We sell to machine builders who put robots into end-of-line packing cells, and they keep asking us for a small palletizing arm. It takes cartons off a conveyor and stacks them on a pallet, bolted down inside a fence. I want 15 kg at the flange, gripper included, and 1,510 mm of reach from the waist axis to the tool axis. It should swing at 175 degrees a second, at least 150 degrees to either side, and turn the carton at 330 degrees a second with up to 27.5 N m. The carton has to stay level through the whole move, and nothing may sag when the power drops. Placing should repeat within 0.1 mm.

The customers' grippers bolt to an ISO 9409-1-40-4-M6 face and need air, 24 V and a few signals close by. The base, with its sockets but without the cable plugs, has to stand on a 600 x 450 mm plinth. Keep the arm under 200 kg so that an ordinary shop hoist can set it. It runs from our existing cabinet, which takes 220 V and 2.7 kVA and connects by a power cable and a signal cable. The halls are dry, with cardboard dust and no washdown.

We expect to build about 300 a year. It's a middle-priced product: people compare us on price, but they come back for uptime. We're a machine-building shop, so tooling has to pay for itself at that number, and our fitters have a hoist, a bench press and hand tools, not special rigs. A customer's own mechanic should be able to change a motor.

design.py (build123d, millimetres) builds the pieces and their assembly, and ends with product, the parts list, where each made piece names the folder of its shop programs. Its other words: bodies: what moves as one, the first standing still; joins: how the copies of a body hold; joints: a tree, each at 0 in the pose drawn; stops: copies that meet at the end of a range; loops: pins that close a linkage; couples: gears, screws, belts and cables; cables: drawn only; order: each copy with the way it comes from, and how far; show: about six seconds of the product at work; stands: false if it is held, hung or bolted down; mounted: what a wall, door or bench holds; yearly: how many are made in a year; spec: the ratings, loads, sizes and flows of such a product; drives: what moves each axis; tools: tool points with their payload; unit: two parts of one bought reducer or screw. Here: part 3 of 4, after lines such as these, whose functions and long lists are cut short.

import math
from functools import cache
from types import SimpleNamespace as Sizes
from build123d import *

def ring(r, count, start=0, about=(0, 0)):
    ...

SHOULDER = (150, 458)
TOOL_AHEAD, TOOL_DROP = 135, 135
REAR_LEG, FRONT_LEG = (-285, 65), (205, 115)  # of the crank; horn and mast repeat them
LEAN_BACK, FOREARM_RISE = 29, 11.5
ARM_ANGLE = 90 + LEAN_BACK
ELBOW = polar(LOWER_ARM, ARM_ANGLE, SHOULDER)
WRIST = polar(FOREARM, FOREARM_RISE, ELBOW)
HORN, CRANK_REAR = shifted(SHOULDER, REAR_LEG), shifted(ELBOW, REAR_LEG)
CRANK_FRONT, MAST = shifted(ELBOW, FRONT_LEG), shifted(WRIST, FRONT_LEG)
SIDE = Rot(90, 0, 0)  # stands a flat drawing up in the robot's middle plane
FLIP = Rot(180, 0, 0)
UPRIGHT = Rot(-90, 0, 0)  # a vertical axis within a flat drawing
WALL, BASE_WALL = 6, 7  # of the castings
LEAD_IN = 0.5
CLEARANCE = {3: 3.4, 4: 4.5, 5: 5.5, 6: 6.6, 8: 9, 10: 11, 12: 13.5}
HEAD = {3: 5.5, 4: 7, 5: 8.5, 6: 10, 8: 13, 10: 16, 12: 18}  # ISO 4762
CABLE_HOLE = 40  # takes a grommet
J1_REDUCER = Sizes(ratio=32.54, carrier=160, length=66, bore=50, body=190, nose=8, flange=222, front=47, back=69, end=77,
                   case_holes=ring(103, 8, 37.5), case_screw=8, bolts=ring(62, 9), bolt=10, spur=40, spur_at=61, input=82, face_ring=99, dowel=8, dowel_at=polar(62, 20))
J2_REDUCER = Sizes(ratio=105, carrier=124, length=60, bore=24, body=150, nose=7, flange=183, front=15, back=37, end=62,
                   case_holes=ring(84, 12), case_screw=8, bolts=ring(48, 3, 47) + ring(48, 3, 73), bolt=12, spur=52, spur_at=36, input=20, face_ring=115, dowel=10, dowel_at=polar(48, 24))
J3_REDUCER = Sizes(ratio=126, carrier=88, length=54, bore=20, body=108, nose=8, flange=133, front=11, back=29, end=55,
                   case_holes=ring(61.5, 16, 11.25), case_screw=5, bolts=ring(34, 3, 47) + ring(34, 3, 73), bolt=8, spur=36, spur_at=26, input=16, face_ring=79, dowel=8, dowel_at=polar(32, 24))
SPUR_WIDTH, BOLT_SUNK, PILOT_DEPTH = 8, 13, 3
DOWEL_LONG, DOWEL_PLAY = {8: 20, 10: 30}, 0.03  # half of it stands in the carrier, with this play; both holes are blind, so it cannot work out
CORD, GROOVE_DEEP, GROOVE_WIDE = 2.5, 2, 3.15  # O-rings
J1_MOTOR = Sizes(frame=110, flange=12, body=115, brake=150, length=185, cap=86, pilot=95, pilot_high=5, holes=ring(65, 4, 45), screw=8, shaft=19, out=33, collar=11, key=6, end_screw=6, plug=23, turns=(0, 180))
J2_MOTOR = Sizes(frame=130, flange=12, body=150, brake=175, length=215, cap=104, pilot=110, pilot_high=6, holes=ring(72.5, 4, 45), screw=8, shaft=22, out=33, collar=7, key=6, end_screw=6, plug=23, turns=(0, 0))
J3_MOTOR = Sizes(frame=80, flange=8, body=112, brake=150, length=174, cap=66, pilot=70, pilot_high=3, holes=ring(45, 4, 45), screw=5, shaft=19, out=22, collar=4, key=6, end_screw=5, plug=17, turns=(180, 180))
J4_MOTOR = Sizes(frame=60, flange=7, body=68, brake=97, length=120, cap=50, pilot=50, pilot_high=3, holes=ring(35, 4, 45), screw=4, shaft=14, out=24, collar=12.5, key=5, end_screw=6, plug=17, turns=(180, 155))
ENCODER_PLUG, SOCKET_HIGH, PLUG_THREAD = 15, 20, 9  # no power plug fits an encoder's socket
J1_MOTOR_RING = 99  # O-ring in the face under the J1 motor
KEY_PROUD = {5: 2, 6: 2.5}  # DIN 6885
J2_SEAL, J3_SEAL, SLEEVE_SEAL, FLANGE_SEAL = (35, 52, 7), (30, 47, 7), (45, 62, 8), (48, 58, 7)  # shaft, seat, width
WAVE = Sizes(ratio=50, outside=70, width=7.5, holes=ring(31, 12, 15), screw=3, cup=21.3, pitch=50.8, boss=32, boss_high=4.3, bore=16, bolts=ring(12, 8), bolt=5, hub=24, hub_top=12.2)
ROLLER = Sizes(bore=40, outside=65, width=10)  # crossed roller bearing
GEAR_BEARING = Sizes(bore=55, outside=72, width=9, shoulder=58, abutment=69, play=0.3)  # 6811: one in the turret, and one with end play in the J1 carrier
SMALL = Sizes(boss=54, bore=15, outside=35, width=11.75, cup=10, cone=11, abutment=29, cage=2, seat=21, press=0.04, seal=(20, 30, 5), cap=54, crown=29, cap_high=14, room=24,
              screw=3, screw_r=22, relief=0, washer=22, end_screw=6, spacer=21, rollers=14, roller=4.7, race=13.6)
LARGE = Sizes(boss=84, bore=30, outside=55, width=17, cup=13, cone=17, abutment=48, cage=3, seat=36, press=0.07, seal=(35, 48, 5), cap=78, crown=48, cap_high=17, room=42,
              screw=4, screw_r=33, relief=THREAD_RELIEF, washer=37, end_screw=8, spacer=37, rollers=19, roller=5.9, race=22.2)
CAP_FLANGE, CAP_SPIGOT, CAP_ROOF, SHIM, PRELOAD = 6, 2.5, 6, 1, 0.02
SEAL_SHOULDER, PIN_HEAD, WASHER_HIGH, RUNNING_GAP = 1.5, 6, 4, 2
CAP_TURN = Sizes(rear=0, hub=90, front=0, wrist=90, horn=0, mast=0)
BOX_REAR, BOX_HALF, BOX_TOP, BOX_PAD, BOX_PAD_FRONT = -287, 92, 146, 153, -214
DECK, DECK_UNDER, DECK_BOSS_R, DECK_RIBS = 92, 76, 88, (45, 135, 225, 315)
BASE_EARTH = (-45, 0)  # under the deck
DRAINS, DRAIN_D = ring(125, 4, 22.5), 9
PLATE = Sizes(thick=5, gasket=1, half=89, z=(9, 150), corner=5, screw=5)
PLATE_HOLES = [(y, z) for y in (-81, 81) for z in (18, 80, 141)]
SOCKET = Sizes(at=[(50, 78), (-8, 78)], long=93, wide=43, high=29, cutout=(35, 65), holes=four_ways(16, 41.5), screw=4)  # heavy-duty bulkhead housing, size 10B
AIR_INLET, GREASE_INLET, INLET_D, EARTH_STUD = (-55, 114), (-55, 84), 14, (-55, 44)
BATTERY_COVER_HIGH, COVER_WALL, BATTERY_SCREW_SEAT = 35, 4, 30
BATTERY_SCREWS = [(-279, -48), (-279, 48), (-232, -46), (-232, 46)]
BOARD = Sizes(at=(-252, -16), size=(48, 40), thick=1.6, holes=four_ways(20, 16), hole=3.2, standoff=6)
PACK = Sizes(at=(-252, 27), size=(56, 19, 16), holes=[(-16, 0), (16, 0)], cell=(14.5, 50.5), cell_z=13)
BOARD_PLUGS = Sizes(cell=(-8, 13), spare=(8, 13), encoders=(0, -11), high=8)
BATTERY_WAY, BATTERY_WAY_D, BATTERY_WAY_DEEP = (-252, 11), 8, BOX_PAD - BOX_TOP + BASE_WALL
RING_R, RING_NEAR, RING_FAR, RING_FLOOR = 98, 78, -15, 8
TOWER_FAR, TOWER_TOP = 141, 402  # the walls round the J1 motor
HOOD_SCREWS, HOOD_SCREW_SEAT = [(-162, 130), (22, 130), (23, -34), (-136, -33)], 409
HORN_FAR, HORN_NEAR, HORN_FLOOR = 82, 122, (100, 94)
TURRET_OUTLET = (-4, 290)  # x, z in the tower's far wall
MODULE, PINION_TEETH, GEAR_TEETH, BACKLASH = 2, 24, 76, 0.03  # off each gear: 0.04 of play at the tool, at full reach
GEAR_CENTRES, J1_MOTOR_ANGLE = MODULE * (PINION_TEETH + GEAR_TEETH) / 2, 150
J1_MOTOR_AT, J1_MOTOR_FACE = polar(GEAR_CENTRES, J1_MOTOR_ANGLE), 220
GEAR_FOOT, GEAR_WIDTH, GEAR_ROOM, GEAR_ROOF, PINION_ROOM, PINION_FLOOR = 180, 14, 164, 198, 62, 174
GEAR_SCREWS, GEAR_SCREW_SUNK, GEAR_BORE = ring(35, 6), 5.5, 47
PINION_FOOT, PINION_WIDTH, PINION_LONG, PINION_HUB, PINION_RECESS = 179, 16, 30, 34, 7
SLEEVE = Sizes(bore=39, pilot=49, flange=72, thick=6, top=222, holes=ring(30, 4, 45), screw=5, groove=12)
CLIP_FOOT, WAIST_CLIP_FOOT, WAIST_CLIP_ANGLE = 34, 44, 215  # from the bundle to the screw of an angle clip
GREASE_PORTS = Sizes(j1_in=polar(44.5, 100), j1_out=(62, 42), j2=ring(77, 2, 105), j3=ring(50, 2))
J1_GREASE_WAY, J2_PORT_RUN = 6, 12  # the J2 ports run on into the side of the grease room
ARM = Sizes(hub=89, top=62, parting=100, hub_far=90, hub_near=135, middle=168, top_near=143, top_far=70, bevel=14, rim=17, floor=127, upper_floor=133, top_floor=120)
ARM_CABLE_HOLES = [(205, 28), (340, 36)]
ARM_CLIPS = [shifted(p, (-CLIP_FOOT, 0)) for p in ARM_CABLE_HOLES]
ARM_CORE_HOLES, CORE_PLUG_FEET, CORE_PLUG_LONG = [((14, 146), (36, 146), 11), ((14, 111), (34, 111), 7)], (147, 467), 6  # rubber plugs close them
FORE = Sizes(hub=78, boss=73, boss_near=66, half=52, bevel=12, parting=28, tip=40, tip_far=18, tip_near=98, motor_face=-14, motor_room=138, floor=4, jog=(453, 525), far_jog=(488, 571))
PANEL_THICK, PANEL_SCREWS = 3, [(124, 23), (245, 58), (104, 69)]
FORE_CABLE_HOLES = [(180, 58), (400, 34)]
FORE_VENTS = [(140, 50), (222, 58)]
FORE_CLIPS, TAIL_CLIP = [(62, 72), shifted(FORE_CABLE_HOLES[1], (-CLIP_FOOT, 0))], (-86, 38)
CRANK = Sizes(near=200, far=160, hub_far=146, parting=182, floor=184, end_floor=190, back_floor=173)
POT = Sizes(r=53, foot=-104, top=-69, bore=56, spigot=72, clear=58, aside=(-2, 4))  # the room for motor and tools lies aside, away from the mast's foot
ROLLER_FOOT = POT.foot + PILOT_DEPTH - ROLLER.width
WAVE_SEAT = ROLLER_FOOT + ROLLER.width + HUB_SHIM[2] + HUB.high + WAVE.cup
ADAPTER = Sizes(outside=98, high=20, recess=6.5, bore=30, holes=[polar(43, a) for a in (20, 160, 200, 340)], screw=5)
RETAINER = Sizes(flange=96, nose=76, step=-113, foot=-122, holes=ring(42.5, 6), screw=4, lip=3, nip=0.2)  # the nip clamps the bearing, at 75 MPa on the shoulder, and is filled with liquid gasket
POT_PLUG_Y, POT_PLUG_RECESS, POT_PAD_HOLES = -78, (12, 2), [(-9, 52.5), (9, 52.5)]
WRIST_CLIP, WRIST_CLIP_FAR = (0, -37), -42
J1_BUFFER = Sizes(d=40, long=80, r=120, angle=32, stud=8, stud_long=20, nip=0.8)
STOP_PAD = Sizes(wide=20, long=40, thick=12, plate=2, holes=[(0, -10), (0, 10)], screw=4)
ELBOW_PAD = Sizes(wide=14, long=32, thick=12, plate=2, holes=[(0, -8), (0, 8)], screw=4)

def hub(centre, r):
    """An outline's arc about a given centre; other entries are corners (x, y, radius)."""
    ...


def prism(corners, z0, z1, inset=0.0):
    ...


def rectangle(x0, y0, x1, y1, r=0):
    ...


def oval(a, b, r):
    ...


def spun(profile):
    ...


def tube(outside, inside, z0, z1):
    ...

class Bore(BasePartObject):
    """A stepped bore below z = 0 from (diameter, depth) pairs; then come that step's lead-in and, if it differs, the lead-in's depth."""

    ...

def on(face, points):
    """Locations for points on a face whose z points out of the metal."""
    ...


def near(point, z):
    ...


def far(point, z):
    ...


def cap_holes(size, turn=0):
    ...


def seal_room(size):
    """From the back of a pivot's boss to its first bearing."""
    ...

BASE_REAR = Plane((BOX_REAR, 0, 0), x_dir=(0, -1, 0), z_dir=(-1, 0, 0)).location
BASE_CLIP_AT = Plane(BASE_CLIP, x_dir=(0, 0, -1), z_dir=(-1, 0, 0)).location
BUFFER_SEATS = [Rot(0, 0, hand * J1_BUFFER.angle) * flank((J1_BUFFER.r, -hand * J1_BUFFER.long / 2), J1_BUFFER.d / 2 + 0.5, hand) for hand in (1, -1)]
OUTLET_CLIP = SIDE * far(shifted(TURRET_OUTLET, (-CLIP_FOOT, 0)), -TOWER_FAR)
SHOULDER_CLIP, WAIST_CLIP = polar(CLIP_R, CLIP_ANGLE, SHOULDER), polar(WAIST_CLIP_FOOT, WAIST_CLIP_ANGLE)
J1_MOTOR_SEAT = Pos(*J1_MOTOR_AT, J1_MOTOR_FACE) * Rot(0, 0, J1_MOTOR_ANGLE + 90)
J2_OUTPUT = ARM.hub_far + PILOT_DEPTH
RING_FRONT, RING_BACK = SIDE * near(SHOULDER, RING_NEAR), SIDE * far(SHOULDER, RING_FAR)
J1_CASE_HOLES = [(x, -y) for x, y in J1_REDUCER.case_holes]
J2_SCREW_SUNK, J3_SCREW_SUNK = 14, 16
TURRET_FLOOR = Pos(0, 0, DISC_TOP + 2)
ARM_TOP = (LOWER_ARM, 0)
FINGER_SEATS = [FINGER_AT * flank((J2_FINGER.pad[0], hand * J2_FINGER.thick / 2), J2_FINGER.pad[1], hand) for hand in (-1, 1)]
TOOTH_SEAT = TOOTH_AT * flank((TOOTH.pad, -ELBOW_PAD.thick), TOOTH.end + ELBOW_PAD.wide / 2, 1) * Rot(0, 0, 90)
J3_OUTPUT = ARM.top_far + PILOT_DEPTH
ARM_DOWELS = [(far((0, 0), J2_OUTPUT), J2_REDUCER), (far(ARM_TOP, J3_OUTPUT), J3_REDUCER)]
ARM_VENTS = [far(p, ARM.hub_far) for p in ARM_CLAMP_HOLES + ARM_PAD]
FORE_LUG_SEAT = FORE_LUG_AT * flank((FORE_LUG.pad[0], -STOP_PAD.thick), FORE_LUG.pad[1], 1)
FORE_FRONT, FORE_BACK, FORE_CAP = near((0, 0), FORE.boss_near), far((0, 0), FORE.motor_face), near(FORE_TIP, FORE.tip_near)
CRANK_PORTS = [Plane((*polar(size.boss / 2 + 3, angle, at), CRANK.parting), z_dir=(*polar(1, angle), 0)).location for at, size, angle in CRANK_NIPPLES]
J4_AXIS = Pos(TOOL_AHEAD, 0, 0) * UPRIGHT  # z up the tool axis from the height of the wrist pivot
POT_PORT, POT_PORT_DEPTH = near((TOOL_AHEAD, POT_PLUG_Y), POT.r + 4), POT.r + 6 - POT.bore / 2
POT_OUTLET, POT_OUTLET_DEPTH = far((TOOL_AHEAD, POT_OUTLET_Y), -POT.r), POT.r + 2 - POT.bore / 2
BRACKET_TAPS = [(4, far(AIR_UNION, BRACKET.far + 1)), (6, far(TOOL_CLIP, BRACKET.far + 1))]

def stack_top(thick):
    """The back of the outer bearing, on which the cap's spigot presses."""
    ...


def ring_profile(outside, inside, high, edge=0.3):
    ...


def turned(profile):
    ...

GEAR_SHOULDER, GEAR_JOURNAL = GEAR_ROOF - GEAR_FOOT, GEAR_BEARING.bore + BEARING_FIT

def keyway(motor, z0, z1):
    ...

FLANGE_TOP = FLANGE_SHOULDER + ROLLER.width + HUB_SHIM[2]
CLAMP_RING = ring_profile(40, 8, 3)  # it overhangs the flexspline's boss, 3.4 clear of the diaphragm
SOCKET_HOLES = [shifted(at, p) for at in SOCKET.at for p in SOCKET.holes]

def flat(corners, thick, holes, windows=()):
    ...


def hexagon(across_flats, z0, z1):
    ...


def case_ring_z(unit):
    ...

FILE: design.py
def make_reducer_case(unit):
    """The pin ring with the outer races of both main bearings."""
    with BuildPart() as case:
        add(spun([(unit.body, unit.nose, 1), (unit.body, unit.front), (unit.flange, unit.front, 0.5), (unit.flange, unit.back, 0.5), (unit.body, unit.back), (unit.body, unit.end, 0.8), (unit.carrier + 8, unit.end),
                  (unit.carrier + 8, unit.length - 2), (unit.carrier + 0.1, unit.length - 2), (unit.carrier + 0.1, unit.length - 12), (unit.carrier + 8.1, unit.length - 16), (unit.carrier + 8.1, 20), (unit.carrier + 0.1, 16), (unit.carrier + 0.1, unit.nose)]))
        add(tube(unit.body + 1, unit.body - 2 * GROOVE_DEEP, case_ring_z(unit) - GROOVE_WIDE / 2, case_ring_z(unit) + GROOVE_WIDE / 2), mode=Mode.SUBTRACT)
        with Locations(*on(Pos(0, 0, unit.back), unit.case_holes)):
            Bore((CLEARANCE[unit.case_screw] if unit is J1_REDUCER else unit.case_screw, unit.back - unit.front))
    return case.part


def make_reducer_carrier(unit):
    """The output with its three crankshafts and their spur gears, without teeth"""
    with BuildPart() as carrier:
        add(spun([(unit.carrier, 0, LEAD_IN), (unit.carrier, 16.05), (unit.carrier + 8, 20.05), (unit.carrier + 8, unit.length - 16.05), (unit.carrier, unit.length - 12.05), (unit.carrier, unit.length, 0.5), (unit.bore, unit.length), (unit.bore, 0)]))
        add(tube(unit.face_ring + 2 * GROOVE_WIDE, unit.face_ring, 0, GROOVE_DEEP), mode=Mode.SUBTRACT)
        with Locations(*on(Pos(0, 0, unit.length), ring(unit.spur_at, 3))):
            add(spun([(0, -1), (12, -1), (12, 1), (unit.spur - 0.1, 1), (unit.spur - 0.1, SPUR_WIDTH), (12, SPUR_WIDTH), (12, SPUR_WIDTH + 1), (0, SPUR_WIDTH + 1)]))
        with Locations(far(unit.dowel_at, 0)):
            Bore((unit.dowel + DOWEL_PLAY, DOWEL_LONG[unit.dowel] / 2 + 0.3, LEAD_IN))
        if unit is J1_REDUCER:
            with Locations(*on(FLIP, unit.bolts)):
                Bore((unit.bolt, 22))
            with Locations(far(GREASE_PORTS.j1_in, 0)):
                Bore((J1_GREASE_WAY, unit.length))
            with Locations((0, 0, unit.length)):
                Bore((GEAR_BEARING.outside, GEAR_BEARING.width + GEAR_BEARING.play, LEAD_IN), (GEAR_BEARING.abutment, GEAR_BEARING.width + 1.5))
        else:
            with Locations(*on(Pos(0, 0, unit.length), unit.bolts)):
                Bore((HEAD[unit.bolt] + 2, BOLT_SUNK), (CLEARANCE[unit.bolt], unit.length))
    return carrier.part


J1_INPUT_FOOT, J1_INPUT_TOP = J1_REDUCER.length - GEAR_BEARING.width, GEAR_FOOT + PILOT_DEPTH - DECK


def make_j1_input():
    unit = J1_REDUCER
    with BuildPart() as gear:
        add(spun([(GEAR_JOURNAL, J1_INPUT_FOOT, LEAD_IN), (GEAR_JOURNAL, unit.length), (GEAR_BEARING.shoulder, unit.length), (GEAR_BEARING.shoulder, unit.length + 1), (unit.input, unit.length + 1),
                  (unit.input, J1_INPUT_TOP, LEAD_IN), (GEAR_BORE, J1_INPUT_TOP), (GEAR_BORE, J1_INPUT_FOOT)]))
        with Locations(*on(Pos(0, 0, J1_INPUT_TOP), GEAR_SCREWS)):
            Bore((5, 14))
    return gear.part


INPUT_TIP = 16  # from the end of the motor's shaft


def make_input_gear(unit, motor, seal):
    """It comes with the reducer, bored for the motor; drawn in the motor's coordinates."""
    with BuildPart() as gear:
        add(spun([(unit.input, -motor.out - INPUT_TIP, 0.5), (unit.input, -motor.out - 2), (seal[0], -motor.out - 2, 1), (seal[0], -motor.collar, 0.3), (motor.shaft, -motor.collar, LEAD_IN),
                  (motor.shaft, -motor.out - 0.5), (CLEARANCE[motor.end_screw], -motor.out - 0.5), (CLEARANCE[motor.end_screw], -motor.out - INPUT_TIP)]))
        add(keyway(motor, -motor.out - 0.5, 0), mode=Mode.SUBTRACT)
    return gear.part


def motor_section(motor):
    """A square with its corners notched to reach the screws."""
    half, notch = motor.frame / 2, motor.holes[0][0] - HEAD[motor.screw] / 2 - 2
    quarter = [(half, notch, 1.5), (notch, notch, 4), (notch, half, 1.5)]
    return [(x * c - y * s, x * s + y * c, r) for c, s in ((1, 0), (0, 1), (-1, 0), (0, -1)) for x, y, r in quarter]


def power_socket(motor):
    return Pos(0, motor.frame / 2, motor.body - 18) * UPRIGHT * Rot(0, 0, motor.turns[0])


def encoder_socket(motor):
    return Pos(0, motor.cap / 2, (motor.brake + motor.length) / 2) * UPRIGHT * Rot(0, 0, motor.turns[1])


def socket_tip(d):
    return Pos(d / 2 + PLUG_THREAD + 4, 0, SOCKET_HIGH) * Rot(0, 90, 0)


def angled_socket(d):
    half = d / 2 + 1
    return prism(rectangle(-half, -half, half, half, 2), -3, SOCKET_HIGH + half) + socket_tip(d) * tube(d, 0, -PLUG_THREAD - 4, 0)


def make_motor_frame(motor):
    half = motor.frame / 2
    with BuildPart() as frame:
        add(prism(rectangle(-half, -half, half, half, motor.frame / 12), 0, motor.flange))
        add(prism(motor_section(motor), motor.flange, motor.body))
        flutes = [prism(rectangle(half - 2, y - half / 24, half + 1, y + half / 24), motor.flange + 4, motor.body) for y in (-0.48 * half, -0.3 * half, 0.3 * half, 0.48 * half)]
        add([Rot(0, 0, 90 * k) * flute for k in range(4) for flute in flutes], mode=Mode.SUBTRACT)
        add(spun([(0, -motor.pilot_high), (motor.pilot, -motor.pilot_high, 0.4), (motor.pilot, 0), (0, 0)]))
        add(power_socket(motor) * angled_socket(motor.plug))
        add(spun([(0, -motor.pilot_high), (motor.shaft + 4.1, -motor.pilot_high), (motor.shaft + 4.1, motor.flange + 6), (half + 0.6, motor.flange + 6), (half + 0.6, motor.body - 8),
                  (motor.shaft + 0.1, motor.body - 8), (motor.shaft + 0.1, motor.body), (0, motor.body)]), mode=Mode.SUBTRACT)
        with Locations(*on(Pos(0, 0, motor.flange), motor.holes)):
            Bore((CLEARANCE[motor.screw], motor.flange))
    return frame.part


def make_motor_rotor(motor):
    with BuildPart() as rotor:
        add(spun([(0, -motor.out), (motor.shaft, -motor.out, LEAD_IN), (motor.shaft, -motor.collar), (motor.shaft + 4, -motor.collar), (motor.shaft + 4, motor.flange + 6.05), (motor.frame / 2, motor.flange + 6.05),
                  (motor.frame / 2, motor.body - 8.05), (motor.shaft, motor.body - 8.05), (motor.shaft, motor.body + 8), (0.5 * motor.frame, motor.body + 8), (0.5 * motor.frame, motor.body + 12), (9, motor.body + 12), (9, motor.brake + 8), (0, motor.brake + 8)]))
        add(prism(rectangle(0, -motor.key / 2, motor.shaft / 2 + KEY_PROUD[motor.key], motor.key / 2), 1 - motor.out, -motor.collar - 1))
        with Locations(far((0, 0), -motor.out)):
            Bore((motor.end_screw, 18))
    return rotor.part


def make_motor_brake(motor):
    with BuildPart() as brake:
        add(prism(motor_section(motor), motor.body, motor.brake))
        add(spun([(0, motor.body), (0.5 * motor.frame + 2, motor.body), (0.5 * motor.frame + 2, motor.body + 12.2), (10, motor.body + 12.2), (10, motor.brake), (0, motor.brake)]), mode=Mode.SUBTRACT)
    return brake.part


def make_motor_encoder(motor):
    with BuildPart() as encoder:
        add(spun([(motor.cap, motor.brake), (motor.cap, motor.length, 3), (0, motor.length), (0, motor.brake + 9), (9.2, motor.brake + 9), (9.2, motor.brake)]))
        add(encoder_socket(motor) * angled_socket(ENCODER_PLUG))
    return encoder.part


def plug_long(d):
    return 3 * d - 4


def make_plug(d):
    """A keyed straight plug with its coupling nut; the socket ends at z = 0."""
    long = plug_long(d)
    return turned([(d, -PLUG_THREAD), (d + 4, -PLUG_THREAD, 0.5), (d + 4, 8, 0.5), (d + 1, 8), (d + 1, long - 12), (d - 3, long - 10), (d - 3, long, 1), (0, long), (0, 0), (d, 0)])


TOOL_SOCKET = Sizes(d=15.6, long=44)


def make_tool_socket():
    """An M12 socket moulded onto its lead, which enters from -z."""
    d, half = TOOL_SOCKET.d, TOOL_SOCKET.long / 2
    return turned([(0, -half), (9, -half), (d, 10 - half), (d, half, 0.5), (12, half), (12, half - 8), (0, half - 8)])


def make_circular_spline():
    with BuildPart() as spline:
        add(spun(ring_profile(WAVE.outside, WAVE.pitch + 0.1, WAVE.width, 0.4)))
        with Locations(*WAVE.holes):
            Hole(CLEARANCE[WAVE.screw] / 2)
    return spline.part


def make_flexspline():
    foot, d = -WAVE.cup, WAVE.pitch
    with BuildPart() as cup:
        add(spun([(WAVE.bore, foot), (WAVE.boss, foot), (WAVE.boss, foot + 0.3), (d - 1, foot + 0.3, 2), (d - 1, -0.6), (d - 0.2, 0), (d - 0.2, WAVE.width), (d - 2.2, WAVE.width), (d - 2.2, foot + 0.9, 1.7),
                  (WAVE.boss, foot + 0.9), (WAVE.boss, foot + WAVE.boss_high), (WAVE.bore, foot + WAVE.boss_high)]))
        with Locations(*WAVE.bolts):
            Hole(CLEARANCE[WAVE.bolt] / 2)
    return cup.part


def make_wave_generator():
    with BuildPart() as plug:
        add(spun([(WAVE.pitch - 2.4, 0), (WAVE.pitch - 2.4, WAVE.width - 0.3), (WAVE.hub, WAVE.width - 0.3), (WAVE.hub, WAVE.hub_top), (J4_MOTOR.shaft, WAVE.hub_top, 0.3), (J4_MOTOR.shaft, 0)]))
        add(keyway(J4_MOTOR, 0, WAVE.hub_top), mode=Mode.SUBTRACT)
    return plug.part


GROMMET_BORE, CLIP_TAB, CLIP_LOOP = 30, 2, 16
CLIP = Sizes(waist=38, tower=30, arm=25, forearm=22, tool=16)  # bores; the clips open and the grommets are slit, which is left out with the cushions


def make_grommet():
    return turned([(GROMMET_BORE, -2, 1), (CABLE_HOLE + 6, -2, 1), (CABLE_HOLE + 6, 0), (CABLE_HOLE, 0), (CABLE_HOLE, WALL), (CABLE_HOLE + 5, WALL), (CABLE_HOLE + 1, WALL + 2.5), (GROMMET_BORE, WALL + 2.5, 1)])


def clip_loop(bore):
    return (0, bore / 2 + 10, bore / 2 + CLIP_TAB)


def make_cable_clip(bore):
    """A rubber-lined P-clip; the cables run along X."""
    with BuildPart() as clip:
        add(prism(rectangle(-7, -8, 7, clip_loop(bore)[1], 2), 0, CLIP_TAB))
        add(Pos(*clip_loop(bore)) * Rot(0, 90, 0) * tube(bore + 2 * CLIP_TAB - 0.4, bore - 0.4, -7.5, 7.5))
        Hole(CLEARANCE[6] / 2)
    return clip.part


CLAMP_SLIT = 1
CLAMP_TOP = 2 * CLIP_TAB + CLAMP_SLIT


def make_socket_clamp():
    """The P-clip round the tool socket: its legs still stand apart when the loop grips."""
    loop = clip_loop(CLIP.tool)
    with BuildPart() as clamp:
        add(prism(rectangle(-7, -8, 7, loop[1], 2), 0, CLAMP_TOP))
        with Locations(Pos(*loop) * Rot(0, 90, 0)):
            Cylinder(TOOL_SOCKET.d / 2 + CLIP_TAB, 15)
            Hole(TOOL_SOCKET.d / 2)
        add(prism(rectangle(-8, -9, 8, loop[1]), CLIP_TAB, CLIP_TAB + CLAMP_SLIT), mode=Mode.SUBTRACT)
        Hole(CLEARANCE[6] / 2)
    return clamp.part


def make_angle_clip(bore, foot=CLIP_FOOT):
    """A rubber-lined clip on an angle foot; its screw is the origin, and the cables stand on the wall, foot along X."""
    with BuildPart() as clip:
        add(prism(rectangle(-8, -8, 10, 8, 2), 0, CLIP_TAB))
        add(prism(rectangle(10 - CLIP_TAB, -6, 10, 6), 0, CLIP_LOOP + 6))
        add(prism(rectangle(10 - CLIP_TAB, -6, foot, 6), CLIP_LOOP + 6 - CLIP_TAB, CLIP_LOOP + 6))
        with Locations((foot, 0, CLIP_LOOP)):
            Cylinder(bore / 2 + CLIP_TAB, 12)
            Hole(bore / 2)
        Hole(CLEARANCE[6] / 2)
    return clip.part


def make_lead_bush():
    d, deep = BATTERY_WAY_D, BATTERY_WAY_DEEP
    return turned([(d - 3, -deep - 1.5, 0.4), (d, -deep - 1.5), (d + 1.5, -deep), (d, -deep), (d, 0), (d + 3, 0), (d + 3, 1.5, 0.4), (d - 3, 1.5, 0.4)])


def make_sleeve(outside, inside, high):
    return turned(ring_profile(outside, inside, high))


FILTER_THICK = 5


def make_filter(d):
    """A disc that lies flush in its hole."""
    return turned([(0, -FILTER_THICK), (d, -FILTER_THICK, 0.3), (d, 0, 0.3), (0, 0)])


def make_core_plug(hole):
    with BuildPart() as plug:
        add(prism(oval(*hole), 0, CORE_PLUG_LONG))
    return plug.part


def make_warning_sign():
    return flat(rectangle(-20, -12, 20, 12, 2), 1, [])


def make_socket():
    """A bulkhead housing with its insert."""
    x, y = SOCKET.cutout[0] / 2, SOCKET.cutout[1] / 2
    with BuildPart() as socket:
        add(prism(rectangle(-SOCKET.wide / 2, -SOCKET.long / 2, SOCKET.wide / 2, SOCKET.long / 2, 4), 0, 4))
        add(prism(rectangle(-SOCKET.wide / 2, -y - 4, SOCKET.wide / 2, y + 4, 4), 4, SOCKET.high))
        add(prism(rectangle(-x, -y, x, y, 2), 14, SOCKET.high), mode=Mode.SUBTRACT)
        add(prism(rectangle(1 - x, 4 - y, x - 1, y - 4, 2), -10, 22))
        with Locations(*SOCKET.holes):
            Hole(CLEARANCE[SOCKET.screw] / 2)
    return socket.part


def make_socket_latch():
    """The locking lever, a bail round one end of the housing."""
    x, y = SOCKET.wide / 2, SOCKET.long / 2
    with BuildPart() as latch:
        add(prism(rectangle(-x - 1.5, y - 22, x + 1.5, y + 6, 2), 16, 27))
        add(prism(rectangle(-x, y - 30, x, y + 4.5, 1), 15, 28), mode=Mode.SUBTRACT)
    return latch.part


def make_air_inlet():
    """A bulkhead push-in union for 6 mm tube."""
    with BuildPart() as union:
        add([tube(INLET_D, 0, -PLATE.thick - 14, 14), hexagon(17, 0, 4)])
        Hole(3)
    return union.part


def make_grease_inlet():
    """A bulkhead union for 6 mm tube with a DIN 71412 nipple."""
    with BuildPart() as union:
        add([tube(INLET_D, 6, -PLATE.thick - 14, 0), hexagon(17, 0, 4), spun([(0, 4), (8, 4), (5, 9), (6.5, 11), (4.5, 14), (0, 14)])])
    return union.part


ELBOW_TUBE = (21, 0, 13)


def make_grease_elbow():
    """A push-in elbow for 6 mm tube; its hexagon seats on z = 0."""
    reach, _, high = ELBOW_TUBE
    with BuildPart() as elbow:
        add([tube(J1_GREASE_WAY, 0, -5, 0), hexagon(10, 0, 4), tube(9, 0, 4, high)])
        add(Pos(0, 0, high) * Rot(0, 90, 0) * spun([(0, -6), (12.8, -6, 2), (12.8, reach, 0.5), (6, reach), (6, -1.5), (0, -1.5)]))
        add(tube(3, 0, -5, high), mode=Mode.SUBTRACT)
    return elbow.part


def make_air_inlet_nut():
    with BuildPart() as nut:
        add(hexagon(17, -PLATE.thick - 4, -PLATE.thick))
        Hole(INLET_D / 2)
    return nut.part


def make_air_union():
    """A push-in union for 6 mm tube with a fixing ear; the tube runs along X."""
    with BuildPart() as union:
        add(prism(rectangle(-6, -5, 6, 12, 2), 0, 4))
        add(Pos(0, 12, 7) * Rot(0, 90, 0) * tube(13, 6, -17, 17))
        Hole(CLEARANCE[4] / 2)
    return union.part


def make_ring_terminal():
    with BuildPart() as terminal:
        add(prism([hub((0, 0), 5), hub((13, 0), 2.5)], 0, 1))
        Hole(2.65)
    return terminal.part


def make_cell_holder():
    (long, wide, high), (d, cell) = PACK.size, PACK.cell
    with BuildPart() as holder:
        add(prism(rectangle(-long / 2, -wide / 2, long / 2, wide / 2, 1), 0, high))
        add(Pos(0, 0, PACK.cell_z) * Rot(0, 90, 0) * tube(d, 0, -cell / 2, cell / 2), mode=Mode.SUBTRACT)
        with Locations(*on(Pos(0, 0, high), PACK.holes)):
            Bore((7, high - 2), (CLEARANCE[3], high))
    return holder.part


def make_cell():
    d, long = PACK.cell
    return turned([(0, -long / 2), (d, -long / 2, 0.4), (d, long / 2 - 1, 0.4), (5, long / 2 - 1), (5, long / 2), (0, long / 2)])


# ================================================================ where everything sits, in the order of assembly
LOWER_ARM_AT = SIDE * Pos(*SHOULDER) * Rot(0, 0, ARM_ANGLE)
FOREARM_AT = SIDE * Pos(*ELBOW) * Rot(0, 0, FOREARM_RISE)
CRANK_AT, WRIST_AT = SIDE * Pos(*ELBOW), SIDE * Pos(*WRIST)
REAR_ROD_AT = SIDE * Pos(*HORN) * Rot(0, 0, ARM_ANGLE)
UPPER_ROD_AT = SIDE * Pos(*CRANK_FRONT) * Rot(0, 0, FOREARM_RISE)
TOOL_AXIS = WRIST_AT * J4_AXIS
J1_MOTOR_PLACE, J2_MOTOR_PLACE = J1_MOTOR_SEAT, RING_BACK * Rot(0, 0, 180)
J3_MOTOR_PLACE, J4_MOTOR_PLACE = FOREARM_AT * FORE_BACK, TOOL_AXIS * Pos(0, 0, POT.top + ADAPTER.high)
PLATE_AT = BASE_REAR * Pos(0, 0, PLATE.gasket)
PLATE_FACE = PLATE_AT * Pos(0, 0, PLATE.thick)
WAIST_CLIP_AT = near(WAIST_CLIP, J1_MOTOR_FACE) * Rot(0, 0, WAIST_CLIP_ANGLE + 180)
SHOULDER_CLIP_AT = SIDE * far(SHOULDER_CLIP, RING_FAR) * Rot(0, 0, 90)
FORE_CLIP_AT = FOREARM_AT * far(FORE_CLIPS[0], -FORE.half) * Rot(0, 0, 180)
TAIL_CLIP_AT = FOREARM_AT * far(TAIL_CLIP, -FORE.half) * Rot(0, 0, 130)
WRIST_CLIP_AT = WRIST_AT * far(WRIST_CLIP, WRIST_CLIP_FAR) * Rot(0, 0, 180)
BASE_EARTH_AT = far(BASE_EARTH, DECK_UNDER) * Rot(0, 0, -90)
AIR_UNION_AT, TOOL_CLIP_AT = (WRIST_AT * place * Rot(0, 0, -90) for _, place in BRACKET_TAPS)
TOOL_SOCKET_AT = TOOL_CLIP_AT * Pos(*clip_loop(CLIP.tool)) * Rot(0, -90, 0)
GREASE_ELBOW_AT = far(GREASE_PORTS.j1_in, DECK_UNDER) * Rot(0, 0, 165)
UP, DOWN, NEAR, FAR, REAR = (0, 0, 1), (0, 0, -1), (0, -1, 0), (0, 1, 0), (-1, 0, 0)

places, bodies, joins, benches = {}, {"base": []}, [], [[]]


def up(z):
    return Pos(0, 0, z)


def spot(place, *point):
    return [round(v, 3) for v in (place * Pos(*point)).position]


def heading(place, *way):
    return [round(v, 5) for v in (place * Pos(*way)).position - place.position]


def copies_of(piece, body, where):
    names = []
    for place in where if isinstance(where, list) else [where]:
        places.setdefault(piece, []).append(place)
        names.append(f"{piece}-{len(places[piece])}")
    bodies.setdefault(body, []).extend(names)
    return names


def step(names, way=None, travel=60):
    benches[-1].append({"put": names, **({"from": list(way), "travel": travel} if way else {})})
    return names[0]


def put(piece, body, where, way=None, travel=60, join=None):
    """One step of the assembly; join is (the copy that holds it, how)."""
    names = copies_of(piece, body, where)
    joins.extend([name, *join] for name in names if join)
    return step(names, way, travel)


def screws(d, length, body, face, points=((0, 0),), sunk=0, locked_in=None):
    """Class 12.9; those in parts that turn are set in medium thread locker."""
    return put(f"Screw M{d}x{length}", body, on(face, points), heading(face, 0, 0, 1), length + sunk + 5, locked_in and (locked_in, "glue"))


def grease_plugs(body, housing, face, points=((0, 0),)):
    """Set in thread sealant."""
    put("Grease plug", body, on(face, points), heading(face, 0, 0, 1), 12, (housing, "glue"))


def clip(kind, bore, body, place, length, way=FAR, travel=30):
    put(f"{kind} {bore}", body, place, way, travel)
    screws(6, length, body, place * up(CLIP_TAB))


def bench():
    benches.append([])


def mount(group, way, travel):
    """Closes the group on the bench and brings it to its place."""
    steps = benches.pop()
    benches[-1].append({"group": group, "steps": steps})
    step([f"@{group}"], way, travel)


def o_ring(bore, body, place, way):
    put(f"O-ring {bore:g}", body, place, way, 40)


def servo(axis, body, place, turn=0):
    fixed = [name for part in ("motor", "brake", "encoder") for name in copies_of(f"{axis} {part}", body, place)]
    step(fixed + copies_of(f"{axis} rotor", f"{axis} rotor", place * Rot(0, 0, turn)))


def plugs(motor, body, place, ways=((), ())):
    """Fits the power and the encoder plug, which come by these ways; gives the points where their leads end."""
    tips = [(d, place * socket(motor) * socket_tip(d)) for d, socket in ((motor.plug, power_socket), (ENCODER_PLUG, encoder_socket))]
    for (d, tip), way in zip(tips, ways):
        benches[-1].append({"put": copies_of(f"Plug M{d}", body, tip), "path": [heading(tip, 0, 0, PLUG_THREAD + 1), *map(list, way)]})
    return [(body, spot(tip, 0, 0, plug_long(d)), heading(tip, 0, 0, -1)) for d, tip in tips]


def dowel(unit, body, casting, face):
    """It is pressed into the casting with its lands across the radius, and enters the carrier before the pilot does."""
    radial = Rot(0, 0, math.degrees(math.atan2(*unit.dowel_at[::-1])))
    put(f"Dowel {unit.dowel}", body, face * Pos(*unit.dowel_at, -DOWEL_LONG[unit.dowel] / 2) * radial, heading(face, 0, 0, 1), 30, (casting, "press"))


def stop_pad(body, casting, seat, piece="Stop pad", pad=STOP_PAD):
    put(piece, body, seat, heading(seat, 0, 0, 1), 20)
    screws(pad.screw, 8, body, seat * up(pad.plate), pad.holes, sunk=pad.thick, locked_in=casting)


def reducer(axis, unit, place, case_turn, case_body, output_body):
    """A through-bolted cycloidal reducer goes onto the lower arm."""
    way = heading(place, 0, 0, 1)
    bench()
    step(copies_of(f"{axis} reducer case", case_body, place * Rot(0, 0, case_turn)) + copies_of(f"{axis} reducer carrier", output_body, place))
    o_ring(unit.face_ring, output_body, place * up(GROOVE_DEEP - CORD / 2), heading(place, 0, 0, -1))
    o_ring(unit.body - 2 * GROOVE_DEEP, case_body, place * up(case_ring_z(unit)), way)
    mount(f"{axis} reducer", way, 80)


def coaxial_motor(axis, motor, seal, body, place, housing, end_screw, flange_screw):
    way = heading(place, 0, 0, 1)
    put(f"Lip seal {seal[0]}x{seal[1]}", body, place * up(-motor.pilot_high - 1.5) * FLIP, way, 30, (housing, "press"))
    bench()
    servo(axis, body, place)
    put(f"{axis} input gear", f"{axis} rotor", place, heading(place, 0, 0, -1), 40)
    screws(motor.end_screw, end_screw, f"{axis} rotor", place * far((0, 0), -motor.out - INPUT_TIP), locked_in=f"{axis} rotor-1")
    mount(f"{axis} motor", way, 120)
    screws(motor.screw, flange_screw, body, place * up(motor.flange), motor.holes)


def taper_bearing(p, at):
    cone = step(copies_of(f"{p.kind} bearing cone", p.pin_body, at) + copies_of(f"{p.kind} bearing cup", p.boss_body, at), p.way, p.thick)
    joins.append([cone, p.pin, "press"])


def pivot(size, place, thick, boss, pin, pin_body, spacer, turn):
    """Puts seal and first bearing into the boss of a passive pivot; a tube in the open boss then backs the cone as the pin enters. z runs from the seal to the cap."""
    way, kind = heading(place, 0, 0, 1), "Small" if size is SMALL else "Large"
    boss_body = next(body for body, names in bodies.items() if boss in names)
    put(f"Lip seal {size.seal[0]}x{size.seal[1]}", boss_body, place * up(SEAL_SHOULDER), way, thick + 5, (boss, "press"))
    p = Sizes(size=size, kind=kind, place=place, way=way, thick=thick, boss_body=boss_body, pin=pin, pin_body=pin_body, spacer=spacer, turn=turn)
    taper_bearing(p, place * up(seal_room(size)))
    return p


def close(p):
    """Spacer and second bearing go onto the pin. End washer, shim and cap close the pivot; the shim is set in liquid gasket."""
    put(p.spacer, p.pin_body, p.place * up(seal_room(p.size) + p.size.width), p.way, p.thick)
    taper_bearing(p, p.place * up(stack_top(p.thick)) * FLIP)
    size, end, shim = p.size, p.place * up(stack_top(p.thick) - p.size.width + p.size.cone), p.place * up(p.thick) * Rot(0, 0, p.turn)
    put(f"{p.kind} end washer", p.pin_body, end, p.way, 20)
    screws(size.end_screw, 16, p.pin_body, end * up(WASHER_HIGH), locked_in=p.pin)
    put(f"{p.kind} shim", p.boss_body, shim, p.way, 20)
    lid = put(f"{p.kind} cap", p.boss_body, shim * up(SHIM), p.way, 25)
    screws(size.screw, 2 * size.screw + 4, p.boss_body, shim * up(SHIM + CAP_FLANGE - size.screw), cap_holes(size))
    grease_plugs(p.boss_body, lid, shim * up(SHIM + size.cap_high))


# The waist is built upside down on the bench
GEAR_TURN, PINION_TURN = Rot(0, 0, J1_MOTOR_ANGLE), 180 / PINION_TEETH  # a tooth of the gear stands in a gap of the pinion
bench()
put("Turret", "turret", Location())
put("Lip seal 45x62", "turret", up(GEAR_ROOF + GEAR_BEARING.width + SLEEVE_SEAL[2] + 1) * FLIP, DOWN, 70, ("Turret-1", "press"))
bench()
step(copies_of("J1 reducer case", "turret", up(DECK)) + copies_of("J1 reducer carrier", "base", up(DECK)))
o_ring(J1_REDUCER.face_ring, "base", up(DECK + GROOVE_DEEP - CORD / 2), DOWN)
o_ring(J1_REDUCER.body - 2 * GROOVE_DEEP, "turret", up(DECK + case_ring_z(J1_REDUCER)), UP)
GEAR_AT = up(GEAR_FOOT) * GEAR_TURN
bench()  # the input gear comes loose with the reducer; the far journal's end stands on the anvil while each bearing is pressed on
put("J1 input gear", "J1 gear", up(DECK) * GEAR_TURN)
put("Centre gear", "J1 gear", GEAR_AT, UP, 30)
screws(5, 16, "J1 gear", GEAR_AT * up(GEAR_WIDTH - GEAR_SCREW_SUNK), GEAR_SCREWS, locked_in="J1 input gear-1")
for journal, housing, foot, way in (("Centre gear-1", "turret", GEAR_ROOF, UP), ("J1 input gear-1", "base", DECK + J1_INPUT_FOOT, DOWN)):
    inner = step(copies_of("Gear bearing inner ring", "J1 gear", up(foot)) + copies_of("Gear bearing outer ring", housing, up(foot)), way, 20)
    joins.append([inner, journal, "press"])
mount("centre gear", UP, 30)
mount("J1 reducer", DOWN, 80)
screws(J1_REDUCER.case_screw, 35, "turret", far((0, 0), DECK + J1_REDUCER.front), J1_CASE_HOLES)
bench()
put("Base", "base", Location())
put("Drain filter", "base", on(up(DECK), DRAINS), UP, 20, ("Base-1", "press"))
dowel(J1_REDUCER, "base", "Base-1", up(DECK))
DOG_AT = up(DECK) * Rot(0, 0, 180)
bench()
put("Stop dog", "base", DOG_AT, join=("Base-1", "rests"))
for seat in BUFFER_SEATS:
    put("J1 buffer", "base", DOG_AT * seat, heading(DOG_AT * seat, 0, 0, 1), J1_BUFFER.stud_long + 5)
mount("stop", UP, 80)
mount("base", DOWN, 100)
screws(J1_REDUCER.bolt, 35, "base", far((0, 0), DECK_UNDER), J1_REDUCER.bolts)
bench()
put("Cable sleeve", "base", up(DECK_UNDER))
o_ring(SLEEVE.pilot - 2 * GROOVE_DEEP, "base", up(DECK_UNDER + SLEEVE.groove - GROOVE_WIDE / 2), UP)
mount("sleeve", DOWN, 230)
screws(SLEEVE.screw, 12, "base", far((0, 0), DECK_UNDER - SLEEVE.thick), SLEEVE.holes)
put("Grease elbow", "base", GREASE_ELBOW_AT, DOWN, 80)
put("Earth terminal", "base", BASE_EARTH_AT, DOWN, 80)
screws(5, 8, "base", BASE_EARTH_AT * up(1))
mount("waist", UP, 50)

# J1 motor
grease_plugs("turret", "Turret-1", TURRET_FLOOR, [GREASE_PORTS.j1_out])
clip("Angle clip", CLIP.waist, "turret", WAIST_CLIP_AT, 12, UP, 200)  # left open until the harness is in
o_ring(J1_MOTOR_RING, "turret", J1_MOTOR_PLACE * up(CORD / 2 - GROOVE_DEEP), UP)
bench()
servo("J1", "turret", J1_MOTOR_PLACE, PINION_TURN)
PINION_AT = J1_MOTOR_PLACE * up(PINION_FOOT - J1_MOTOR_FACE) * Rot(0, 0, PINION_TURN)
put("Pinion", "J1 rotor", PINION_AT, DOWN, 40)
put("Small end washer", "J1 rotor", PINION_AT * up(PINION_RECESS) * FLIP, DOWN, 20)
screws(J1_MOTOR.end_screw, 16, "J1 rotor", PINION_AT * up(PINION_RECESS - WASHER_HIGH) * FLIP, locked_in="J1 rotor-1")
mount("J1 motor", UP, 260)
screws(J1_MOTOR.screw, 25, "turret", J1_MOTOR_PLACE * up(J1_MOTOR.flange), J1_MOTOR.holes)

# Lower arm with both reducers, J2 motor
J2_REDUCER_AT, J3_REDUCER_AT = LOWER_ARM_AT * far((0, 0), J2_OUTPUT), LOWER_ARM_AT * far(ARM_TOP, J3_OUTPUT)
ELBOW_PIVOT = CRANK_AT * up(CRANK.hub_far)
bench()
put("Lower arm", "lower arm", LOWER_ARM_AT)
put("Vent filter", "lower arm", [LOWER_ARM_AT * vent for vent in ARM_VENTS], FAR, 20, ("Lower arm-1", "press"))
for name, foot, hand in zip(("Shoulder core plug", "Elbow core plug"), CORE_PLUG_FEET, (-1, 1)):
    core_plug_at = LOWER_ARM_AT * Plane.YZ.location * up(foot)
    put(name, "lower arm", core_plug_at, heading(core_plug_at, 0, 0, hand), 15, ("Lower arm-1", "press"))
put("Elbow shaft", "lower arm", ELBOW_PIVOT, FAR, 140, ("Lower arm-1", "press"))
for face, unit in ARM_DOWELS:
    dowel(unit, "lower arm", "Lower arm-1", LOWER_ARM_AT * face)
for seat in FINGER_SEATS:
    stop_pad("lower arm", "Lower arm-1", LOWER_ARM_AT * seat)
stop_pad("lower arm", "Lower arm-1", LOWER_ARM_AT * TOOTH_SEAT, "Elbow pad", ELBOW_PAD)
reducer("J2", J2_REDUCER, J2_REDUCER_AT, ARM_ANGLE, "turret", "lower arm")
screws(J2_REDUCER.bolt, 65, "lower arm", J2_REDUCER_AT * up(J2_REDUCER.length - BOLT_SUNK), J2_REDUCER.bolts)
reducer("J3", J3_REDUCER, J3_REDUCER_AT, ARM_ANGLE - FOREARM_RISE, "forearm", "lower arm")
screws(J3_REDUCER.bolt, 55, "lower arm", J3_REDUCER_AT * up(J3_REDUCER.length - BOLT_SUNK), J3_REDUCER.bolts)
mount("lower arm", NEAR, 160)
screws(J2_REDUCER.case_screw, 75, "turret", RING_BACK * up(-J2_SCREW_SUNK), J2_REDUCER.case_holes)
coaxial_motor("J2", J2_MOTOR, J2_SEAL, "turret", J2_MOTOR_PLACE, "Turret-1", 30, 25)
grease_plugs("turret", "Turret-1", RING_BACK, GREASE_PORTS.j2)

# Forearm, J3 motor
WRIST_PIVOT = WRIST_AT * up(FORE.tip_far)
put("Forearm", "forearm", FOREARM_AT, FAR, 130)
screws(J3_REDUCER.case_screw, 50, "forearm", FOREARM_AT * FORE_BACK * up(-J3_SCREW_SUNK), J3_REDUCER.case_holes)
put("Vent filter", "forearm", [FOREARM_AT * far(p, -FORE.half) for p in FORE_VENTS], FAR, 20, ("Forearm-1", "press"))
coaxial_motor("J3", J3_MOTOR, J3_SEAL, "forearm", J3_MOTOR_PLACE, "Forearm-1", 30, 16)
grease_plugs("forearm", "Forearm-1", FOREARM_AT * FORE_BACK, GREASE_PORTS.j3)
stop_pad("forearm", "Forearm-1", FOREARM_AT * FORE_LUG_SEAT)
wrist_pivot = pivot(LARGE, WRIST_PIVOT, FORE.tip_near - FORE.tip_far, "Forearm-1", "Wrist shaft-1", "wrist", "Wrist spacer", FOREARM_RISE + CAP_TURN.wrist)

# Wrist, on the bench
MAST_PIVOT, WAVE_AT = WRIST_AT * far(FRONT_LEG, HORN_NEAR), TOOL_AXIS * up(WAVE_SEAT)
bench()
put("Wrist housing", "wrist", WRIST_AT)
put("Wrist shaft", "wrist", WRIST_PIVOT, FAR, 130, ("Wrist housing-1", "press"))
bench()
put("Bearing retainer", "wrist", TOOL_AXIS * up(RETAINER.foot))
put("Lip seal 48x58", "wrist", TOOL_AXIS * up(RETAINER.foot + RETAINER.lip), UP, 30, ("Bearing retainer-1", "press"))
put("Tool flange", "flange", TOOL_AXIS * up(-TOOL_DROP), DOWN, 50)
step(copies_of("Roller bearing inner ring", "flange", TOOL_AXIS * up(ROLLER_FOOT)) + copies_of("Roller bearing outer ring", "wrist", TOOL_AXIS * up(ROLLER_FOOT)), UP, 20)
put("Hub shim", "flange", TOOL_AXIS * up(ROLLER_FOOT + ROLLER.width), UP, 20)

put("Output hub", "flange", TOOL_AXIS * up(FLANGE_TOP - TOOL_DROP), UP, 20)
mount("output", DOWN, 40)
screws(RETAINER.screw, 12, "wrist", TOOL_AXIS * far((0, 0), RETAINER.step + RETAINER.screw), RETAINER.holes)
step(copies_of("Circular spline", "wrist", WAVE_AT) + copies_of("Flexspline", "flange", WAVE_AT), UP, 240)
screws(WAVE.screw, 16, "wrist", WAVE_AT * up(WAVE.width), WAVE.holes)
put("Clamp ring", "flange", WAVE_AT * up(WAVE.boss_high - WAVE.cup), UP, 240)
screws(WAVE.bolt, 20, "flange", WAVE_AT * up(WAVE.boss_high - WAVE.cup + CLAMP_RING[1][1]), WAVE.bolts, locked_in="Tool flange-1")
bench()
servo("J4", "wrist", J4_MOTOR_PLACE)
put("Motor adapter", "wrist", TOOL_AXIS * up(POT.top), DOWN, 40)
screws(J4_MOTOR.screw, 16, "wrist", J4_MOTOR_PLACE * up(J4_MOTOR.flange), J4_MOTOR.holes)
put("Wave generator", "J4 rotor", WAVE_AT, DOWN, 30)
put("Small end washer", "J4 rotor", WAVE_AT * FLIP, DOWN, 20)
screws(J4_MOTOR.end_screw, 16, "J4 rotor", WAVE_AT * up(-WASHER_HIGH) * FLIP, locked_in="J4 rotor-1")
mount("J4 motor", UP, 240)  # both faces of the adapter are set in liquid gasket, which closes the grease room
screws(ADAPTER.screw, 30, "wrist", J4_MOTOR_PLACE, ADAPTER.holes)
grease_plugs("wrist", "Wrist housing-1", WRIST_AT * POT_PORT * up(-POT_PLUG_RECESS[1]))
grease_plugs("wrist", "Wrist housing-1", WRIST_AT * POT_OUTLET * up(-1))
put("Air union", "wrist", AIR_UNION_AT, FAR, 20)
screws(4, 12, "wrist", AIR_UNION_AT * up(4))
mast_pivot = pivot(SMALL, MAST_PIVOT, HORN_NEAR - HORN_FAR, "Wrist housing-1", "Rod pin-3", "upper rod", "Rod spacer", CAP_TURN.mast)
mount("wrist", FAR, 200)
close(wrist_pivot)

# The rods, each with both pins pressed in on the bench; then the crank goes onto the elbow shaft and the two free pins
CRANK_ENDS = [CRANK_AT * near(leg, CRANK.far) for leg in (REAR_LEG, FRONT_LEG)]
horn_pivot = pivot(SMALL, SIDE * far(HORN, HORN_NEAR), HORN_NEAR - HORN_FAR, "Turret-1", "Rod pin-1", "rear rod", "Rod spacer", CAP_TURN.horn)
for rod, rod_at, fixed_end, crank_end in zip(("Rear rod", "Upper rod"), (REAR_ROD_AT, UPPER_ROD_AT), (horn_pivot, mast_pivot), CRANK_ENDS):
    bench()
    put(rod, rod.lower(), rod_at)
    put("Rod pin", rod.lower(), fixed_end.place, NEAR, 80, (f"{rod}-1", "press"))
    put("Rod pin", rod.lower(), crank_end, FAR, 80, (f"{rod}-1", "press"))
    mount(rod.lower(), NEAR, 80)
    close(fixed_end)
bench()
put("Crank", "crank", CRANK_AT)
elbow_pivot = pivot(LARGE, ELBOW_PIVOT, CRANK.near - CRANK.hub_far, "Crank-1", "Elbow shaft-1", "lower arm", "Elbow spacer", CAP_TURN.hub)
rod_pivots = [pivot(SMALL, place, CRANK.near - CRANK.far, "Crank-1", pin, rod, "Rod spacer", turn)
              for place, rod, pin, turn in zip(CRANK_ENDS, ("rear rod", "upper rod"), ("Rod pin-2", "Rod pin-4"), (CAP_TURN.rear, CAP_TURN.front))]
for port in CRANK_PORTS:
    grease_plugs("crank", "Crank-1", CRANK_AT * port * up(-0.5))
mount("crank", NEAR, 80)  # the J3 reducer covers the elbow shaft's head, so pullers in the three end threads draw the cones on, with 4 kN at most
for crank_pivot in [elbow_pivot] + rod_pivots:
    close(crank_pivot)

# The harness comes made up and tested. It is drawn in from the connector box on a wire, plug after plug and the large ones first: they are straight,
# 27, 21 and 19 across, and pass the sleeve and the bare holes beside the leads. Then the slit grommets go in, packed with foam tape round the leads, and the clips are shut round it
J1_PLUGS = plugs(J1_MOTOR, "turret", J1_MOTOR_PLACE, ([(0, 0, 30), (38, 40, 0), (0, 0, 80)], [(0, 0, 30)]))
J2_PLUGS = plugs(J2_MOTOR, "turret", J2_MOTOR_PLACE)
J3_PLUGS, J4_PLUGS = plugs(J3_MOTOR, "forearm", J3_MOTOR_PLACE), plugs(J4_MOTOR, "wrist", J4_MOTOR_PLACE)
OUTLET_AT = SIDE * near(TURRET_OUTLET, -TOWER_FAR)
ARM_GROMMETS = [LOWER_ARM_AT * near(p, ARM.hub_far) for p in ARM_CABLE_HOLES]
FORE_GROMMETS = [FOREARM_AT * near(p, -FORE.half) for p in FORE_CABLE_HOLES]
for casting, holes in (("Turret", OUTLET_AT), ("Lower arm", ARM_GROMMETS), ("Forearm", FORE_GROMMETS)):
    put("Grommet", casting.lower(), holes, FAR, 15, (f"{casting}-1", "snap"))
clip("Angle clip", CLIP.waist, "base", BASE_CLIP_AT, 12, REAR, 130)
clip("Angle clip", CLIP.tower, "turret", OUTLET_CLIP, 8)
clip("Clip", CLIP.arm, "turret", SHOULDER_CLIP_AT, 12)
for point in ARM_CLIPS:
    clip("Angle clip", CLIP.arm, "lower arm", LOWER_ARM_AT * far(point, ARM.hub_far), 8)
clip("Clip", CLIP.arm, "forearm", TAIL_CLIP_AT, 12)
clip("Clip", CLIP.forearm, "forearm", FORE_CLIP_AT, 12)
clip("Angle clip", CLIP.forearm, "forearm", FOREARM_AT * far(FORE_CLIPS[1], -FORE.half), 12)
clip("Clip", CLIP.forearm, "wrist", WRIST_CLIP_AT, 12)
bench()
put(f"Clip {CLIP.tool}", "wrist", TOOL_CLIP_AT)
put("Tool socket", "wrist", TOOL_SOCKET_AT, DOWN, 40, (f"Clip {CLIP.tool}-1", "clamp"))
mount("tool socket", FAR, 30)
screws(6, 12, "wrist", TOOL_CLIP_AT * up(CLAMP_TOP))

# Warning signs, near the screws of the two motors whose brakes hold the arm up
put("Warning sign", "turret", SIDE * far((140, 340), RING_FAR + 1), FAR, 20, ("Turret-1", "glue"))
put("Warning sign", "forearm", FOREARM_AT * far((112, 28), -FORE.half), FAR, 20, ("Forearm-1", "glue"))

# Battery, sockets and covers; side panel, hood and battery cover are set in liquid gasket
put("Side panel", "forearm", FOREARM_AT * up(FORE.half), NEAR, 20)
screws(4, 12, "forearm", FOREARM_AT * up(FORE.half + PANEL_THICK), PANEL_SCREWS)
put("Hood", "turret", Location(), (-0.8, 0, 0.6), 30)
screws(5, 16, "turret", up(HOOD_SCREW_SEAT), HOOD_SCREWS, sunk=25)
BOARD_AT, HOLDER_AT = near(BOARD.at, BOX_PAD + BOARD.standoff), near(PACK.at, BOX_PAD)
put("Lead bush", "base", near(BATTERY_WAY, BOX_PAD), UP, 20, ("Base-1", "snap"))
put("Board spacer", "base", on(near(BOARD.at, BOX_PAD), BOARD.holes), UP, 20)
put("Battery board", "base", BOARD_AT, UP, 20)
screws(3, 16, "base", BOARD_AT * up(BOARD.thick), BOARD.holes)
put("Cell holder", "base", HOLDER_AT, UP, 20)
screws(3, 10, "base", HOLDER_AT * up(2), PACK.holes, sunk=15)
put("Cell", "base", HOLDER_AT * up(PACK.cell_z) * Rot(0, 90, 0), UP, 20, ("Cell holder-1", "snap"))
put("Battery cover", "base", up(BOX_PAD), UP, 40)
screws(4, 35, "base", up(BOX_PAD + BATTERY_SCREW_SEAT), BATTERY_SCREWS)
put("Plate gasket", "base", BASE_REAR, REAR, 20)
bench()
put("Connector plate", "base", PLATE_AT)
for socket_at in on(PLATE_FACE, SOCKET.at):
    step(copies_of("Socket", "base", socket_at) + copies_of("Socket latch", "base", [socket_at, socket_at * Rot(0, 0, 180)]), REAR, 30)
screws(SOCKET.screw, 8, "base", PLATE_FACE * up(4), SOCKET_HOLES)
for inlet, point in (("Air inlet", AIR_INLET), ("Grease inlet", GREASE_INLET)):
    put(inlet, "base", PLATE_FACE * Pos(*point), REAR, 30)
    put(f"{inlet} nut", "base", PLATE_FACE * Pos(*point), (1, 0, 0), 20)
EARTH_AT = PLATE_AT * far(EARTH_STUD, 0) * Rot(0, 0, -90)
put("Earth terminal", "base", EARTH_AT, (1, 0, 0), 20)
screws(5, 6, "base", EARTH_AT * up(1))
mount("connector plate", REAR, 40)
screws(PLATE.screw, 12, "base", PLATE_FACE, PLATE_HOLES)


# ================================================================ harness
# Robot cable for 360 degrees of twist a metre, in a greased braid. It is clipped on both sides of each joint, and no plug takes a joint's movement.
LEADS = {"J1 power": 9, "J1 encoder": 6, "J2 power": 9, "J2 encoder": 6, "J3 power": 8, "J3 encoder": 6, "J4 power": 7, "J4 encoder": 6, "tool": 6, "air": 6}


def bundle(first, r, start):
    """The leads from the first on lie round the air tube."""
    names = list(LEADS)[first:-1]
    return {"air": (0, 0), **dict(zip(names, ring(r, len(names), start)))}


IN_WAIST, IN_TOWER, IN_ARM, IN_FOREARM = bundle(0, 12, 190), bundle(2, 9.5, 185), bundle(4, 7.2, 280), bundle(6, 6.7, 10)


def via(body, place, point, way):
    return body, spot(place, *point), heading(place, *way)


def station(body, place, point, way, layout):
    return *via(body, place, point, way), layout


WORLD = Location()
INTO, OUT_OF, PAST_CLIP = (0, 0, 1), (0, 0, -1), (0, 0, -CLIP_LOOP - 6)  # at a grommet
WAIST_LOOP = Sizes(r=114, z=28, angles=(240, 330, 60))
# The middle of the bundle, from the connector box to the wrist, stretch by stretch
WAIST_RUN = [  # 950 between the clips: J1 twists it by 175 degrees a metre
    station("base", BASE_CLIP_AT, (WAIST_CLIP_FOOT, 0, CLIP_LOOP), OUT_OF, IN_WAIST),
    *[station("base", Rot(0, 0, angle), (WAIST_LOOP.r, 0, WAIST_LOOP.z), (0, 1, 0), IN_WAIST) for angle in WAIST_LOOP.angles],
    station("base", WORLD, (-62, 88, WAIST_LOOP.z), (-0.4, -1, -0.1), IN_WAIST),
    station("base", WORLD, (-32, 14, 24), (1, -0.5, 0.3), IN_WAIST),
    station("base", WORLD, (0, 0, DECK_UNDER), UP, IN_WAIST),
    station("turret", WAIST_CLIP_AT, (WAIST_CLIP_FOOT, 0, CLIP_LOOP + 6), UP, IN_WAIST)]
TOWER_RUN = WAIST_RUN + [
    station("turret", WORLD, (2, 52, TURRET_OUTLET[1]), FAR, IN_TOWER),
    station("turret", OUTLET_AT, (0, 0, 3), OUT_OF, IN_TOWER),
    station("turret", OUTLET_AT, PAST_CLIP, OUT_OF, IN_TOWER)]
ELBOW_RUN = TOWER_RUN + [
    station("turret", WORLD, (20, 218, 360), (0.4, -0.2, 1), IN_ARM),
    station("turret", WORLD, (56, 138, 440), (0.1, -1, 0.4), IN_ARM),
    station("turret", SHOULDER_CLIP_AT, clip_loop(CLIP.arm), (-1, 0, 0), IN_ARM),  # a loop of 470 follows; with bends of 60, full reach takes 420
    station("turret", WORLD, (18, 131, 654), (-0.9, 0.4, 1), IN_ARM),
    station("lower arm", WORLD, (-46, 85, 710), (-0.2, -1, 0.1), IN_ARM),
    station("lower arm", WORLD, (-14, -5, 662), (1, -0.2, -1), IN_ARM),
    station("lower arm", ARM_GROMMETS[0], PAST_CLIP, INTO, IN_ARM),
    station("lower arm", ARM_GROMMETS[0], (0, 0, 3), INTO, IN_ARM),
    station("lower arm", ARM_GROMMETS[0], (67, 4, 50), (1, 0.06, 0), IN_ARM),
    station("lower arm", ARM_GROMMETS[1], (0, 0, 3), OUT_OF, IN_ARM),
    station("lower arm", ARM_GROMMETS[1], PAST_CLIP, OUT_OF, IN_ARM),  # a loop of 570 follows; with bends of 60, the closed elbow takes 540
    station("lower arm", LOWER_ARM_AT, (336, 72, -7), (-0.1, 0.7, -1), IN_ARM),
    station("lower arm", LOWER_ARM_AT, (349, 121, -100), (0.6, 0.1, -1), IN_ARM),
    station("forearm", FOREARM_AT, (-96, -118, -104), (0.1, 0.8, 1), IN_ARM),
    station("forearm", TAIL_CLIP_AT, clip_loop(CLIP.arm), (-1, 0, 0), IN_ARM)]
WRIST_RUN = ELBOW_RUN + [
    station("forearm", FORE_CLIP_AT, clip_loop(CLIP.forearm), (-1, 0, 0), IN_FOREARM),
    station("forearm", FORE_GROMMETS[0], (-45, 16, -36), (1, -0.4, 0), IN_FOREARM),
    station("forearm", FORE_GROMMETS[0], (0, 0, 3), (0.3, 0, 1), IN_FOREARM),
    station("forearm", FORE_GROMMETS[0], (115, -6, 58), (1, -0.08, 0), IN_FOREARM),
    station("forearm", FORE_GROMMETS[1], (0, 0, 3), OUT_OF, IN_FOREARM),
    station("forearm", FORE_GROMMETS[1], PAST_CLIP, OUT_OF, IN_FOREARM),  # a loop of 385 follows; with bends of 45, the hanging forearm takes 350
    station("forearm", FOREARM_AT, (468, 92, -176), (1, 0, -0.2), IN_FOREARM),
    station("wrist", WRIST_CLIP_AT, clip_loop(CLIP.forearm), (-1, 0, 0), IN_FOREARM)]


def strand(name, run):
    """One lead of a run; it keeps its place round the middle."""
    side, before, points = Vector(0, 1, 0), Vector(1, 0, 0), []
    for body, point, way, layout in run:
        way = Vector(way).normalized()
        side, before = side - (before + way) * (side.dot(way) / (1 + before.dot(way))), way
        at = Vector(point) + side * layout[name][0] + way.cross(side) * layout[name][1]
        points.append((body, [round(v, 2) for v in at], [round(v, 4) for v in way]))
    return points


def from_socket(which, row, column=0):
    return "base", spot(PLATE_FACE * Pos(*SOCKET.at[which]), column, row, -10), (1, 0, 0)


def from_inlet(point):
    return via("base", PLATE_FACE, (*point, -PLATE.thick - 14), (0, 0, -1))


def cable(d, finish, *points):
    return {"d": d, "finish": finish, "through": [[body, list(point), list(way)] for body, point, way in points]}


def motor_leads(axis, row, run, ends, power_way=(), encoder_way=()):
    return [cable(LEADS[f"{axis} {kind}"], "black rubber", from_socket(k, row), *strand(f"{axis} {kind}", run), *way, ends[k])
            for k, (kind, way) in enumerate((("power", power_way), ("encoder", encoder_way)))]


def board_plug(at):
    return spot(BOARD_AT, *at, BOARD.thick + BOARD_PLUGS.high)
